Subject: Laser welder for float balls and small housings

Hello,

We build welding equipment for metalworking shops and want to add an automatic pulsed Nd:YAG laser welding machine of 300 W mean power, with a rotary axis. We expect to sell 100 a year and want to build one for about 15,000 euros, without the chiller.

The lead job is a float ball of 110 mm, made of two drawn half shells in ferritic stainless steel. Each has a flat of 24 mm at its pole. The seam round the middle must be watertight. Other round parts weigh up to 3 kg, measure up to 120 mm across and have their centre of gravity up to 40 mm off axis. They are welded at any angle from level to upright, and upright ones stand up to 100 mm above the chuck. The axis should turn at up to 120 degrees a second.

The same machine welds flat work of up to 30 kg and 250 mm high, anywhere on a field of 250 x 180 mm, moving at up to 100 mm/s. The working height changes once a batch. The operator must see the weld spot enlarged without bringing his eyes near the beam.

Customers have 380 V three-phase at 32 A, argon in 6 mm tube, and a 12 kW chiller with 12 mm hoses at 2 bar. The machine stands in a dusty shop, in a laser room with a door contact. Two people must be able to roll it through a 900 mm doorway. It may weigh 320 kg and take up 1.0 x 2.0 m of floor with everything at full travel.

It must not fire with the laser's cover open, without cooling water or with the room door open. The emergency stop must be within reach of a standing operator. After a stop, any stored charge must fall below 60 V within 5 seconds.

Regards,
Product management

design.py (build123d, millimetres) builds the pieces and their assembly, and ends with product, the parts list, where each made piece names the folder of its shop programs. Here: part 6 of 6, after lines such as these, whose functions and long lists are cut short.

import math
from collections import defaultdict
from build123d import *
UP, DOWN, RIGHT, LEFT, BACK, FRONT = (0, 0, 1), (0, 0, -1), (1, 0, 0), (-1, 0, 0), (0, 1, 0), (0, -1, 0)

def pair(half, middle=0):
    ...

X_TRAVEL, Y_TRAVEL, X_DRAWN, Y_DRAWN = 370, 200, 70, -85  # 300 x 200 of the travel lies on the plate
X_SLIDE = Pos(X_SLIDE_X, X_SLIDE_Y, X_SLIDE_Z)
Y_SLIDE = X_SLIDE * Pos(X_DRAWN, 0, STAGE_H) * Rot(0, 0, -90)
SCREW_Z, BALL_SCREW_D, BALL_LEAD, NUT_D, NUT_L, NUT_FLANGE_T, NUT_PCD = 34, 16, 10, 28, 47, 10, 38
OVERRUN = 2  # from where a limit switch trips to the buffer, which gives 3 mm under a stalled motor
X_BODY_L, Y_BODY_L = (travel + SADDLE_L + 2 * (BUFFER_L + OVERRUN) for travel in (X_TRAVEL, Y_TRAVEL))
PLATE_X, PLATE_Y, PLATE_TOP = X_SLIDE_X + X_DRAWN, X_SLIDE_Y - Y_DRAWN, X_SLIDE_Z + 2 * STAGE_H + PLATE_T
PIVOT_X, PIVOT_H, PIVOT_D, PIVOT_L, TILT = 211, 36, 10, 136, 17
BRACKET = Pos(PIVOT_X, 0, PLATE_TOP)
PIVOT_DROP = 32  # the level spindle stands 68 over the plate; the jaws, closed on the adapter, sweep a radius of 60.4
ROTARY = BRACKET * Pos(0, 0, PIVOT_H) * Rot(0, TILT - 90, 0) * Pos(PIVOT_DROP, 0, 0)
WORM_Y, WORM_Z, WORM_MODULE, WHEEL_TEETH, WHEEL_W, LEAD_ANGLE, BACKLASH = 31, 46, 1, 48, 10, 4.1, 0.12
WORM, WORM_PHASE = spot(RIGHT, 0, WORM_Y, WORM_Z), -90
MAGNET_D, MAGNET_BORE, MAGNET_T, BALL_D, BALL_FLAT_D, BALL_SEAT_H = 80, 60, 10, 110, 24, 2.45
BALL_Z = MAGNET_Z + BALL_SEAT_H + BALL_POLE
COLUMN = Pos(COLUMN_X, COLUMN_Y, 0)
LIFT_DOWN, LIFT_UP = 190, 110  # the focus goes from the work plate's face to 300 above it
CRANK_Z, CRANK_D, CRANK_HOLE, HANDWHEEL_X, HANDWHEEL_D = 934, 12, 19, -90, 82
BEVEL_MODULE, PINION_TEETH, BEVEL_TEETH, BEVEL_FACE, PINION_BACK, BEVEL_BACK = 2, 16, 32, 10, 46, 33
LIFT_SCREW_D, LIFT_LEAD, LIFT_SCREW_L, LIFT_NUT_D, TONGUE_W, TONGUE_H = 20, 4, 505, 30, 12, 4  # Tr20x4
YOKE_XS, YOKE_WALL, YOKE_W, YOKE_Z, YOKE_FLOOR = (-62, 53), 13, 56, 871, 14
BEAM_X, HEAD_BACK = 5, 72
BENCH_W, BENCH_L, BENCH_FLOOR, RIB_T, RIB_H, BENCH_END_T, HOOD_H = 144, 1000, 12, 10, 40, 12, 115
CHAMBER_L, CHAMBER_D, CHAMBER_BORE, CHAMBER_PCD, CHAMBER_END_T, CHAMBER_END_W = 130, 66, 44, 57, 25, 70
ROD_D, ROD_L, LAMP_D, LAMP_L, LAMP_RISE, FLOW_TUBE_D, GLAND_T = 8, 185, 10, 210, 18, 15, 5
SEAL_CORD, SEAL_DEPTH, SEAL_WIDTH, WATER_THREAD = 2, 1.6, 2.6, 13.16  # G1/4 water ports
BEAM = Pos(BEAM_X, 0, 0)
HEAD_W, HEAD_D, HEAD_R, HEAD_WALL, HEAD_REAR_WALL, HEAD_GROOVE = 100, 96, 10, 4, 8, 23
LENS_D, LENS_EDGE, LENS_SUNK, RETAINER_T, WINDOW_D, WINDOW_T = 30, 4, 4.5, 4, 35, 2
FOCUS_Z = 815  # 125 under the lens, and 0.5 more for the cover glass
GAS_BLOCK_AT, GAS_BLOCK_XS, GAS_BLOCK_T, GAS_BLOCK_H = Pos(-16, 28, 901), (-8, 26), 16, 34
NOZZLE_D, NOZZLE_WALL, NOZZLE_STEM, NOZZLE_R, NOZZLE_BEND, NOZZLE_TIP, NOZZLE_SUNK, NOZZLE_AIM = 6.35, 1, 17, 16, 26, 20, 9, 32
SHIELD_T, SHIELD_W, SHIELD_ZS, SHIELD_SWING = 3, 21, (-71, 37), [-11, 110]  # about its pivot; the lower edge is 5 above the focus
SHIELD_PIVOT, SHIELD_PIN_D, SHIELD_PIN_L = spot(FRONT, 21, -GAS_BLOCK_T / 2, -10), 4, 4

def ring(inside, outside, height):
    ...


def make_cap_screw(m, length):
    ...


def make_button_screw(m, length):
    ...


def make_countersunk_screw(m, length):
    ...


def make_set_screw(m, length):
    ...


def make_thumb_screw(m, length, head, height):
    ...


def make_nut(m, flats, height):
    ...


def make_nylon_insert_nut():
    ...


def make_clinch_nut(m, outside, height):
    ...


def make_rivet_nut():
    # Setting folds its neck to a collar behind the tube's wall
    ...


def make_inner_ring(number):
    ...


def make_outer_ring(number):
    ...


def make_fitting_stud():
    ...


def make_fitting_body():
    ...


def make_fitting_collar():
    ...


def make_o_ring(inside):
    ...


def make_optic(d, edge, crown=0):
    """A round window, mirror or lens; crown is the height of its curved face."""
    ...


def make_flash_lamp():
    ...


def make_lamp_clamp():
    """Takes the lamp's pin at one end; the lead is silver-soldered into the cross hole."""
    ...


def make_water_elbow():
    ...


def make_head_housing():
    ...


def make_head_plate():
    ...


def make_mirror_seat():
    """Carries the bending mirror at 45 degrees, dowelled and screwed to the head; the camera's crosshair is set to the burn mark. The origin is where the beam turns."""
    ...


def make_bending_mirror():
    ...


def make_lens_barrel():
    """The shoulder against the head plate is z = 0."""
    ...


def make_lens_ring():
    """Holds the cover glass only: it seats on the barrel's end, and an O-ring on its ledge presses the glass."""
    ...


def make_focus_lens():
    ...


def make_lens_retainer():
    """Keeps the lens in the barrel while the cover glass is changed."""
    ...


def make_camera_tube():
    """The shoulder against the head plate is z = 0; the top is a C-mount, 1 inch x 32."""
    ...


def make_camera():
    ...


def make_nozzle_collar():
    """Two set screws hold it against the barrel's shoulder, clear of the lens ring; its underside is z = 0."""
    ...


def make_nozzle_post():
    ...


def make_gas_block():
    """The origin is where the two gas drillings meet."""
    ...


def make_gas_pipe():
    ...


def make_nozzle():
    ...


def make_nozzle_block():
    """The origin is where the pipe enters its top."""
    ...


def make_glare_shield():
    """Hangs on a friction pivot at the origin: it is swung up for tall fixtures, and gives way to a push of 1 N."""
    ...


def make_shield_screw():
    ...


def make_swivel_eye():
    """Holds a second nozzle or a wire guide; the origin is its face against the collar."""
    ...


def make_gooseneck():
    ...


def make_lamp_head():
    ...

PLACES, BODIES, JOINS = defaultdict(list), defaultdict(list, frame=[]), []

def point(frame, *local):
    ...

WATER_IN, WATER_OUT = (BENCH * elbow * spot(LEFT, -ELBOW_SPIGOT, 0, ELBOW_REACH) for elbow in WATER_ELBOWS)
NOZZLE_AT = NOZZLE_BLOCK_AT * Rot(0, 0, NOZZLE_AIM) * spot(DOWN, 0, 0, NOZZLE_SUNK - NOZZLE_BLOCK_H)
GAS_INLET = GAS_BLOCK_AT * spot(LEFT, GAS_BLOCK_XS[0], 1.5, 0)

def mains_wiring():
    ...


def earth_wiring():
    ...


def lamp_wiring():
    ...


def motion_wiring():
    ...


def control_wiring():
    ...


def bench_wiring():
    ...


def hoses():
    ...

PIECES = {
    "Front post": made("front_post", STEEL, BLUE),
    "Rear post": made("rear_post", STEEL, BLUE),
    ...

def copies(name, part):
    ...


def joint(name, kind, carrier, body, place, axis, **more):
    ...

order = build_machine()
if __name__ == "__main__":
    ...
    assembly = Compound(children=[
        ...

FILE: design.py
        *copies("Flash lamp", make_flash_lamp()),  # Flash lamp
        *copies("Lamp clamp", make_lamp_clamp()),  # Lamp clamp
        *copies("Body seal", make_o_ring(CHAMBER_BORE)),  # Body seal
        *copies("Rod seal", make_o_ring(ROD_D)),  # Rod seal
        *copies("Lamp seal", make_o_ring(LAMP_D)),  # Lamp seal
        *copies("Water elbow", make_water_elbow()),  # Water elbow
        *copies("Head housing", make_head_housing()),  # Head housing
        *copies("Head plate", make_head_plate()),  # Head plate
        *copies("Cable bush", ring(6, 9, BENCH_END_T + HEAD_REAR_WALL)),  # Cable bush
        *copies("Mirror seat", make_mirror_seat()),  # Mirror seat
        *copies("Bending mirror", make_bending_mirror()),  # Bending mirror
        *copies("Lens barrel", make_lens_barrel()),  # Lens barrel
        *copies("Lens ring", make_lens_ring()),  # Lens ring
        *copies("Lens retainer", make_lens_retainer()),  # Lens retainer
        *copies("Focus lens", make_focus_lens()),  # Focus lens
        *copies("Cover glass", make_optic(WINDOW_D, WINDOW_T)),  # Cover glass
        *copies("Glass cushion", make_o_ring(WINDOW_D - 2 * SEAL_CORD)),  # Glass cushion
        *copies("Camera tube", make_camera_tube()),  # Camera tube
        *copies("Camera lens", make_optic(25, 4)),  # Camera lens
        *copies("Blocking filter", make_optic(25, 2)),  # Blocking filter
        *copies("Camera", make_camera()),  # Camera
        *copies("Nozzle collar", make_nozzle_collar()),  # Nozzle collar
        *copies("Nozzle post", make_nozzle_post()),  # Nozzle post
        *copies("Gas block", make_gas_block()),  # Gas block
        *copies("Nozzle block", make_nozzle_block()),  # Nozzle block
        *copies("Gas pipe", make_gas_pipe()),  # Gas pipe
        *copies("Nozzle", make_nozzle()),  # Nozzle
        *copies("Gas elbow", make_fitting_body()),  # Gas elbow
        *copies("Gas elbow stud", make_fitting_stud()),  # Gas elbow stud
        *copies("Gas elbow collar", make_fitting_collar()),  # Gas elbow collar
        *copies("Glare shield", make_glare_shield()),  # Glare shield
        *copies("Friction washer", ring(SHIELD_PIN_D, 7, 1.2)),  # Friction washer
        *copies("Shield screw", make_shield_screw()),  # Shield screw
        *copies("Swivel eye", make_swivel_eye()),  # Swivel eye
        *copies("Eye screw", make_thumb_screw(4, 14, 10, 13)),  # Eye screw
        *copies("Nozzle screw", make_thumb_screw(4, 14, 7, 6)),  # Nozzle screw
        *copies("Gooseneck", make_gooseneck()),  # Gooseneck
        *copies("Lamp head", make_lamp_head()),  # Lamp head
        *copies("Lamp lens", make_optic(21, 4, 1)),  # Lamp lens
        *copies("Screw M8x25", make_cap_screw(8, 25)),  # Screw M8x25
        *copies("Button screw M3x6", make_button_screw(3, 6)),  # Button screw M3x6
        *copies("Countersunk screw M5x20", make_countersunk_screw(5, 20)),  # Countersunk screw M5x20
        *copies("Washer M8", ring(8.4, 16, 1.6)),  # Washer M8
        *copies("Washer M5", ring(5.3, 10, 1)),  # Washer M5
        *copies("Washer M6", ring(6.4, 12, 1.6)),  # Washer M6
        *copies("Clinch nut M3", make_clinch_nut(3, 6.3, 1.5)),  # Clinch nut M3
        *copies("Clinch nut M4", make_clinch_nut(4, 7.9, 2)),  # Clinch nut M4
        *copies("Clinch nut M5", make_clinch_nut(5, 8.7, 2)),  # Clinch nut M5
        *copies("Rivet nut", make_rivet_nut()),  # Rivet nut
        *copies("Nylon insert nut", make_nylon_insert_nut()),  # Nylon insert nut
        *copies("Nut M8", make_nut(8, 13, 6.8)),  # Nut M8
        *copies("Nut M8x1", make_nut(8, 13, 4)),  # Nut M8x1
        *copies("Bearing 608 inner ring", make_inner_ring("608")),  # Bearing 608 inner ring
        *copies("Bearing 608 outer ring", make_outer_ring("608")),  # Bearing 608 outer ring
        *copies("Bearing 6000 inner ring", make_inner_ring("6000")),  # Bearing 6000 inner ring
        *copies("Bearing 6000 outer ring", make_outer_ring("6000")),  # Bearing 6000 outer ring
        *copies("Button screw M3x10", make_button_screw(3, 10)),  # Button screw M3x10
        *copies("Button screw M4x6", make_button_screw(4, 6)),  # Button screw M4x6
        *copies("Button screw M4x8", make_button_screw(4, 8)),  # Button screw M4x8
        *copies("Button screw M4x16", make_button_screw(4, 16)),  # Button screw M4x16
        *copies("Button screw M4x35", make_button_screw(4, 35)),  # Button screw M4x35
        *copies("Countersunk screw M6x20", make_countersunk_screw(6, 20)),  # Countersunk screw M6x20
        *copies("Countersunk screw M8x20", make_countersunk_screw(8, 20)),  # Countersunk screw M8x20
        *copies("Countersunk screw M10x30", make_countersunk_screw(10, 30)),  # Countersunk screw M10x30
        *copies("Screw M3x12", make_cap_screw(3, 12)),  # Screw M3x12
        *copies("Screw M4x8", make_cap_screw(4, 8)),  # Screw M4x8
        *copies("Screw M4x10", make_cap_screw(4, 10)),  # Screw M4x10
        *copies("Screw M4x16", make_cap_screw(4, 16)),  # Screw M4x16
        *copies("Screw M4x20", make_cap_screw(4, 20)),  # Screw M4x20
        *copies("Screw M4x25", make_cap_screw(4, 25)),  # Screw M4x25
        *copies("Screw M4x30", make_cap_screw(4, 30)),  # Screw M4x30
        *copies("Screw M5x8", make_cap_screw(5, 8)),  # Screw M5x8
        *copies("Screw M5x10", make_cap_screw(5, 10)),  # Screw M5x10
        *copies("Screw M5x16", make_cap_screw(5, 16)),  # Screw M5x16
        *copies("Screw M5x20", make_cap_screw(5, 20)),  # Screw M5x20
        *copies("Screw M5x65", make_cap_screw(5, 65)),  # Screw M5x65
        *copies("Screw M6x16", make_cap_screw(6, 16)),  # Screw M6x16
        *copies("Screw M6x20", make_cap_screw(6, 20)),  # Screw M6x20
        *copies("Screw M6x25", make_cap_screw(6, 25)),  # Screw M6x25
        *copies("Screw M6x40", make_cap_screw(6, 40)),  # Screw M6x40
        *copies("Screw M8x20", make_cap_screw(8, 20)),  # Screw M8x20
        *copies("Screw M10x20", make_cap_screw(10, 20)),  # Screw M10x20
        *copies("Set screw M3x5", make_set_screw(3, 5)),  # Set screw M3x5
        *copies("Set screw M5x6", make_set_screw(5, 6)),  # Set screw M5x6
        *copies("Set screw M5x8", make_set_screw(5, 8)),  # Set screw M5x8
        *copies("Set screw M5x10", make_set_screw(5, 10)),  # Set screw M5x10
        *copies("Set screw M5x12", make_set_screw(5, 12)),  # Set screw M5x12
    ])

    # From buffer to buffer; the limit switches trip at the ends of the working travel.
    x_range, y_range = pair(X_TRAVEL / 2 + OVERRUN, -X_DRAWN), pair(Y_TRAVEL / 2 + OVERRUN, -Y_DRAWN)
    product = {
        "name": "Pulsed Nd:YAG laser welder with XY table and tilting rotary chuck",
        "yearly": 100,
        "pieces": PIECES,
        "bodies": dict(BODIES),
        "joins": JOINS,
        # The operator runs the work out from under the lens before he tilts it up or cranks the head down past it.
        # X homes to the right, away from the head; going left, the rotary motor brushes the glare shield aside unless that is swung up.
        "joints": [
            joint("X", "slide", "frame", "cross slide", X_SLIDE * Pos(X_DRAWN, 0, SCREW_Z), RIGHT, range=x_range),
            joint("X screw", "hinge", "frame", "X screw", X_SLIDE * Pos(-X_BODY_L / 2, 0, SCREW_Z), RIGHT),
            joint("Y", "slide", "cross slide", "table", Y_SLIDE * Pos(Y_DRAWN, 0, SCREW_Z), RIGHT, range=y_range),
            joint("Y screw", "hinge", "cross slide", "Y screw", Y_SLIDE * Pos(-Y_BODY_L / 2, 0, SCREW_Z), RIGHT),
            joint("tilt", "hinge", "table", "headstock", BRACKET * Pos(0, 0, PIVOT_H), BACK, range=[-TILT, 90 - TILT], after={"Y": 120}, holds_by=["Washer M8-1", "Cheek-1"]),
            joint("rotary", "hinge", "headstock", "spindle", ROTARY * Pos(0, 0, WORM_Z), UP),
            joint("worm", "hinge", "headstock", "worm", ROTARY * WORM, UP),
            joint("Z", "slide", "frame", "bench", COLUMN * Pos(0, 0, CRANK_Z), UP, range=[-LIFT_DOWN, LIFT_UP], after={"Y": 150}, holds_by=["Lift nut-1", "Lift screw-1"]),
            joint("lift nut", "hinge", "frame", "lift nut", COLUMN * Pos(0, 0, YOKE_Z), UP),
            joint("crank", "hinge", "frame", "crank", COLUMN * Pos(YOKE_XS[0], 0, CRANK_Z), LEFT),
            joint("shield", "hinge", "bench", "shield", BEAM * GAS_BLOCK_AT * SHIELD_PIVOT, DOWN, range=SHIELD_SWING, holds_by=["Friction washer-1", "Glare shield-1"]),
        ],
        "couples": [
            {"follows": "X screw", "drive": "X", "ratio": -360 / BALL_LEAD, "between": ["X ball screw-1", "X ball nut-1"], "unit": True},
            {"follows": "Y screw", "drive": "Y", "ratio": -360 / BALL_LEAD, "between": ["Y ball screw-1", "Y ball nut-1"], "unit": True},
            {"follows": "worm", "drive": "rotary", "ratio": WHEEL_TEETH, "between": ["Worm-1", "Worm wheel-1"]},
            {"follows": "lift nut", "drive": "Z", "ratio": -360 / LIFT_LEAD, "between": ["Lift nut-1", "Lift screw-1"], "unit": True},
            {"follows": "crank", "drive": "lift nut", "ratio": BEVEL_TEETH / PINION_TEETH, "between": ["Bevel pinion-1", "Bevel wheel-1"]},
        ],
        "followers": [{"joint": "shield", "between": ["Glare shield-1", "Rotary motor-1", "Rotary motor cap-1"], "pushed": True}],
        "stops": [
            {"joint": "X", "at": x_range[0], "between": ["Saddle-1", "Buffer-1"]},
            {"joint": "X", "at": x_range[1], "between": ["Saddle-1", "Buffer-2"]},
            {"joint": "Y", "at": y_range[0], "between": ["Saddle-2", "Buffer-3"]},
            {"joint": "Y", "at": y_range[1], "between": ["Saddle-2", "Buffer-4"]},
            {"joint": "tilt", "at": -TILT, "between": ["Clamp screw-1", "Cheek-1"]},
            {"joint": "tilt", "at": 90 - TILT, "between": ["Clamp screw-1", "Cheek-1"]},
            {"joint": "Z", "at": -LIFT_DOWN, "between": ["Stop sleeve-1", "Ball bush-1"]},
            {"joint": "Z", "at": LIFT_UP, "between": ["Stop washer-1", "Ball bush-1"]},
            {"joint": "shield", "at": SHIELD_SWING[0], "between": ["Glare shield-1", "Lens ring-1"]},
            {"joint": "shield", "at": SHIELD_SWING[1], "between": ["Glare shield-1", "Gas pipe-1"]},
        ],
        # Slides: 0.9 N m running and 1.9 N m holding, x 2 pi x 0.9 / 10 mm. Rotary: 0.35 and 0.65 N m, x 48 x 0.21, the worm's efficiency from rest.
        "drives": [
            {"joint": "X", "by": ["Slide motor-1", "Slide motor shaft-1"], "rated": 500, "peak": 1050, "speed": 100},
            {"joint": "Y", "by": ["Slide motor-2", "Slide motor shaft-2"], "rated": 500, "peak": 1050, "speed": 100},
            {"joint": "rotary", "by": ["Rotary motor-1", "Rotary motor shaft-1"], "rated": 3.5, "peak": 6.5, "speed": 120},
        ],
        "tools": [{"on": "Chuck-1", "at": point(ROTARY, 0, 0, BALL_Z), "payload_kg": 3}],
        "slings": [["Bellows-1", "frame", "bench"]],

        "carries": [{"on": ["Work plate-1"], "newtons": 300}],
        # Supply rails
        #   380 V three-phase, 32 A: plug, cord 5 x 4 mm2, gland, main switch, breaker
        #   380 V behind the main contactor: one phase feeds the motor supply through a 10 A breaker with residual-current trip
        #   380 V behind the main and the laser contactor, 17 A: capacitor charger
        #   230 V, through the other 10 A breaker: control supply and service socket, 1.5 mm2
        #   450 V, 22 A: charger to the bank of 6 x 3300 uF; 330 J at 30 Hz give 300 W of light. The pulses of 600 A are 115 A rms: 19 A a can,
        #   58 A from each row on 16 mm2, and all of it through pulse unit and choke to the flash lamp on fine-stranded silicone lead of 35 mm2.
        #   When the laser contactor drops, the dump unit brings the bank under 60 V in 3.3 s
        #   48 V, 7.3 A: motor supply to the three 4.2 A stepper drivers, 2 x 1 mm2 each
        #   24 V, 6.5 A: control supply to the interface board, fused at 4 A, and from there to all small loads, 2.6 A in all
        #   5 V, 0.5 A: converter on the interface board to the panel board and its display
        # Earth: the cord's core ends on the earth bar; from there 4 mm2 to frame, both trays, rear wall, bench and charger, 1.5 mm2 to both supplies and the socket
        # Motors, without brakes or encoders: the slides lie level and the worm locks itself
        #   X and Y, 2.8 A: drivers 1 and 2, grey cables 4 x 0.75 mm2 through the front wall
        #   Rotary, 2.1 A: driver 3, 5 A socket in the switch panel, black cable 4 x 0.5 mm2
        # Stopping. A safety relay that has dropped stays off until the reset button is pressed and let go, and only if its contactor has opened
        #   Stop button, two channels in the yellow cable: stop relay, main contactor. It cuts the drives, the charger and the shutter,
        #   and ends the controller's program, so that a reset starts nothing
        #   Key switch, red rocker, flow switch, hood switch and remote interlock, in series behind it: laser relay, laser contactor, dump unit.
        #   With the laser off, the drives, the camera and the pointer, through the open shutter, still work for setting up
        # Inputs
        #   Four limit switches, the stop relay's output, the shutter's position switch and the pendant: motion controller
        #   Five keys and the pedal: panel board, which calls for gas, then shutter, then the controller's program, and times the pulse unit;
        #   its gate conducts only while the laser is armed and the shutter reports open
        # Outputs of the interface board, each on its own plug and cable
        #   Two safety relays, two contactors, dump unit, gas valve, shutter, two fans, monitor, camera, work lamp and pointer (green rockers)
        "cables": [*mains_wiring(), *earth_wiring(), *lamp_wiring(), *motion_wiring(), *control_wiring(), *bench_wiring(), *hoses()],
        "order": order,
        "show": [
            {"move": {"rotary": 370}, "light": True, "seconds": 3.2, "steady": True},
            {"move": {"Z": 60}, "light": False, "seconds": 0.8},
            {"move": {"X": -90, "Y": 130}, "seconds": 1.4},
            {"move": {"tilt": -TILT}, "seconds": 0.6},
            {"move": {"X": round(BEAM_X - PIVOT_X + BALL_Z), "Y": 0}, "seconds": 1.4},
            {"move": {"Z": PLATE_TOP + PIVOT_H + PIVOT_DROP + BALL_D / 2 - FOCUS_Z}, "seconds": 1},
            {"move": {"rotary": 740}, "light": True, "seconds": 3.2, "steady": True},
        ],
        "spec": {
            "grams": 280000,
            "volts": 380,
            "watts": 12000,
            "flows": [
                {"of": "argon", "bar": 0.2, "in": point(BEAM * GAS_INLET, 0, 0, 0), "out": point(BEAM * NOZZLE_AT, 0, 0, NOZZLE_STEM), "bore": 2},
                {"of": "water", "bar": 2, "in": point(WATER_IN, 0, 0, -4), "out": point(WATER_OUT, 0, 0, -4), "bore": 2},
            ],
        },
    }
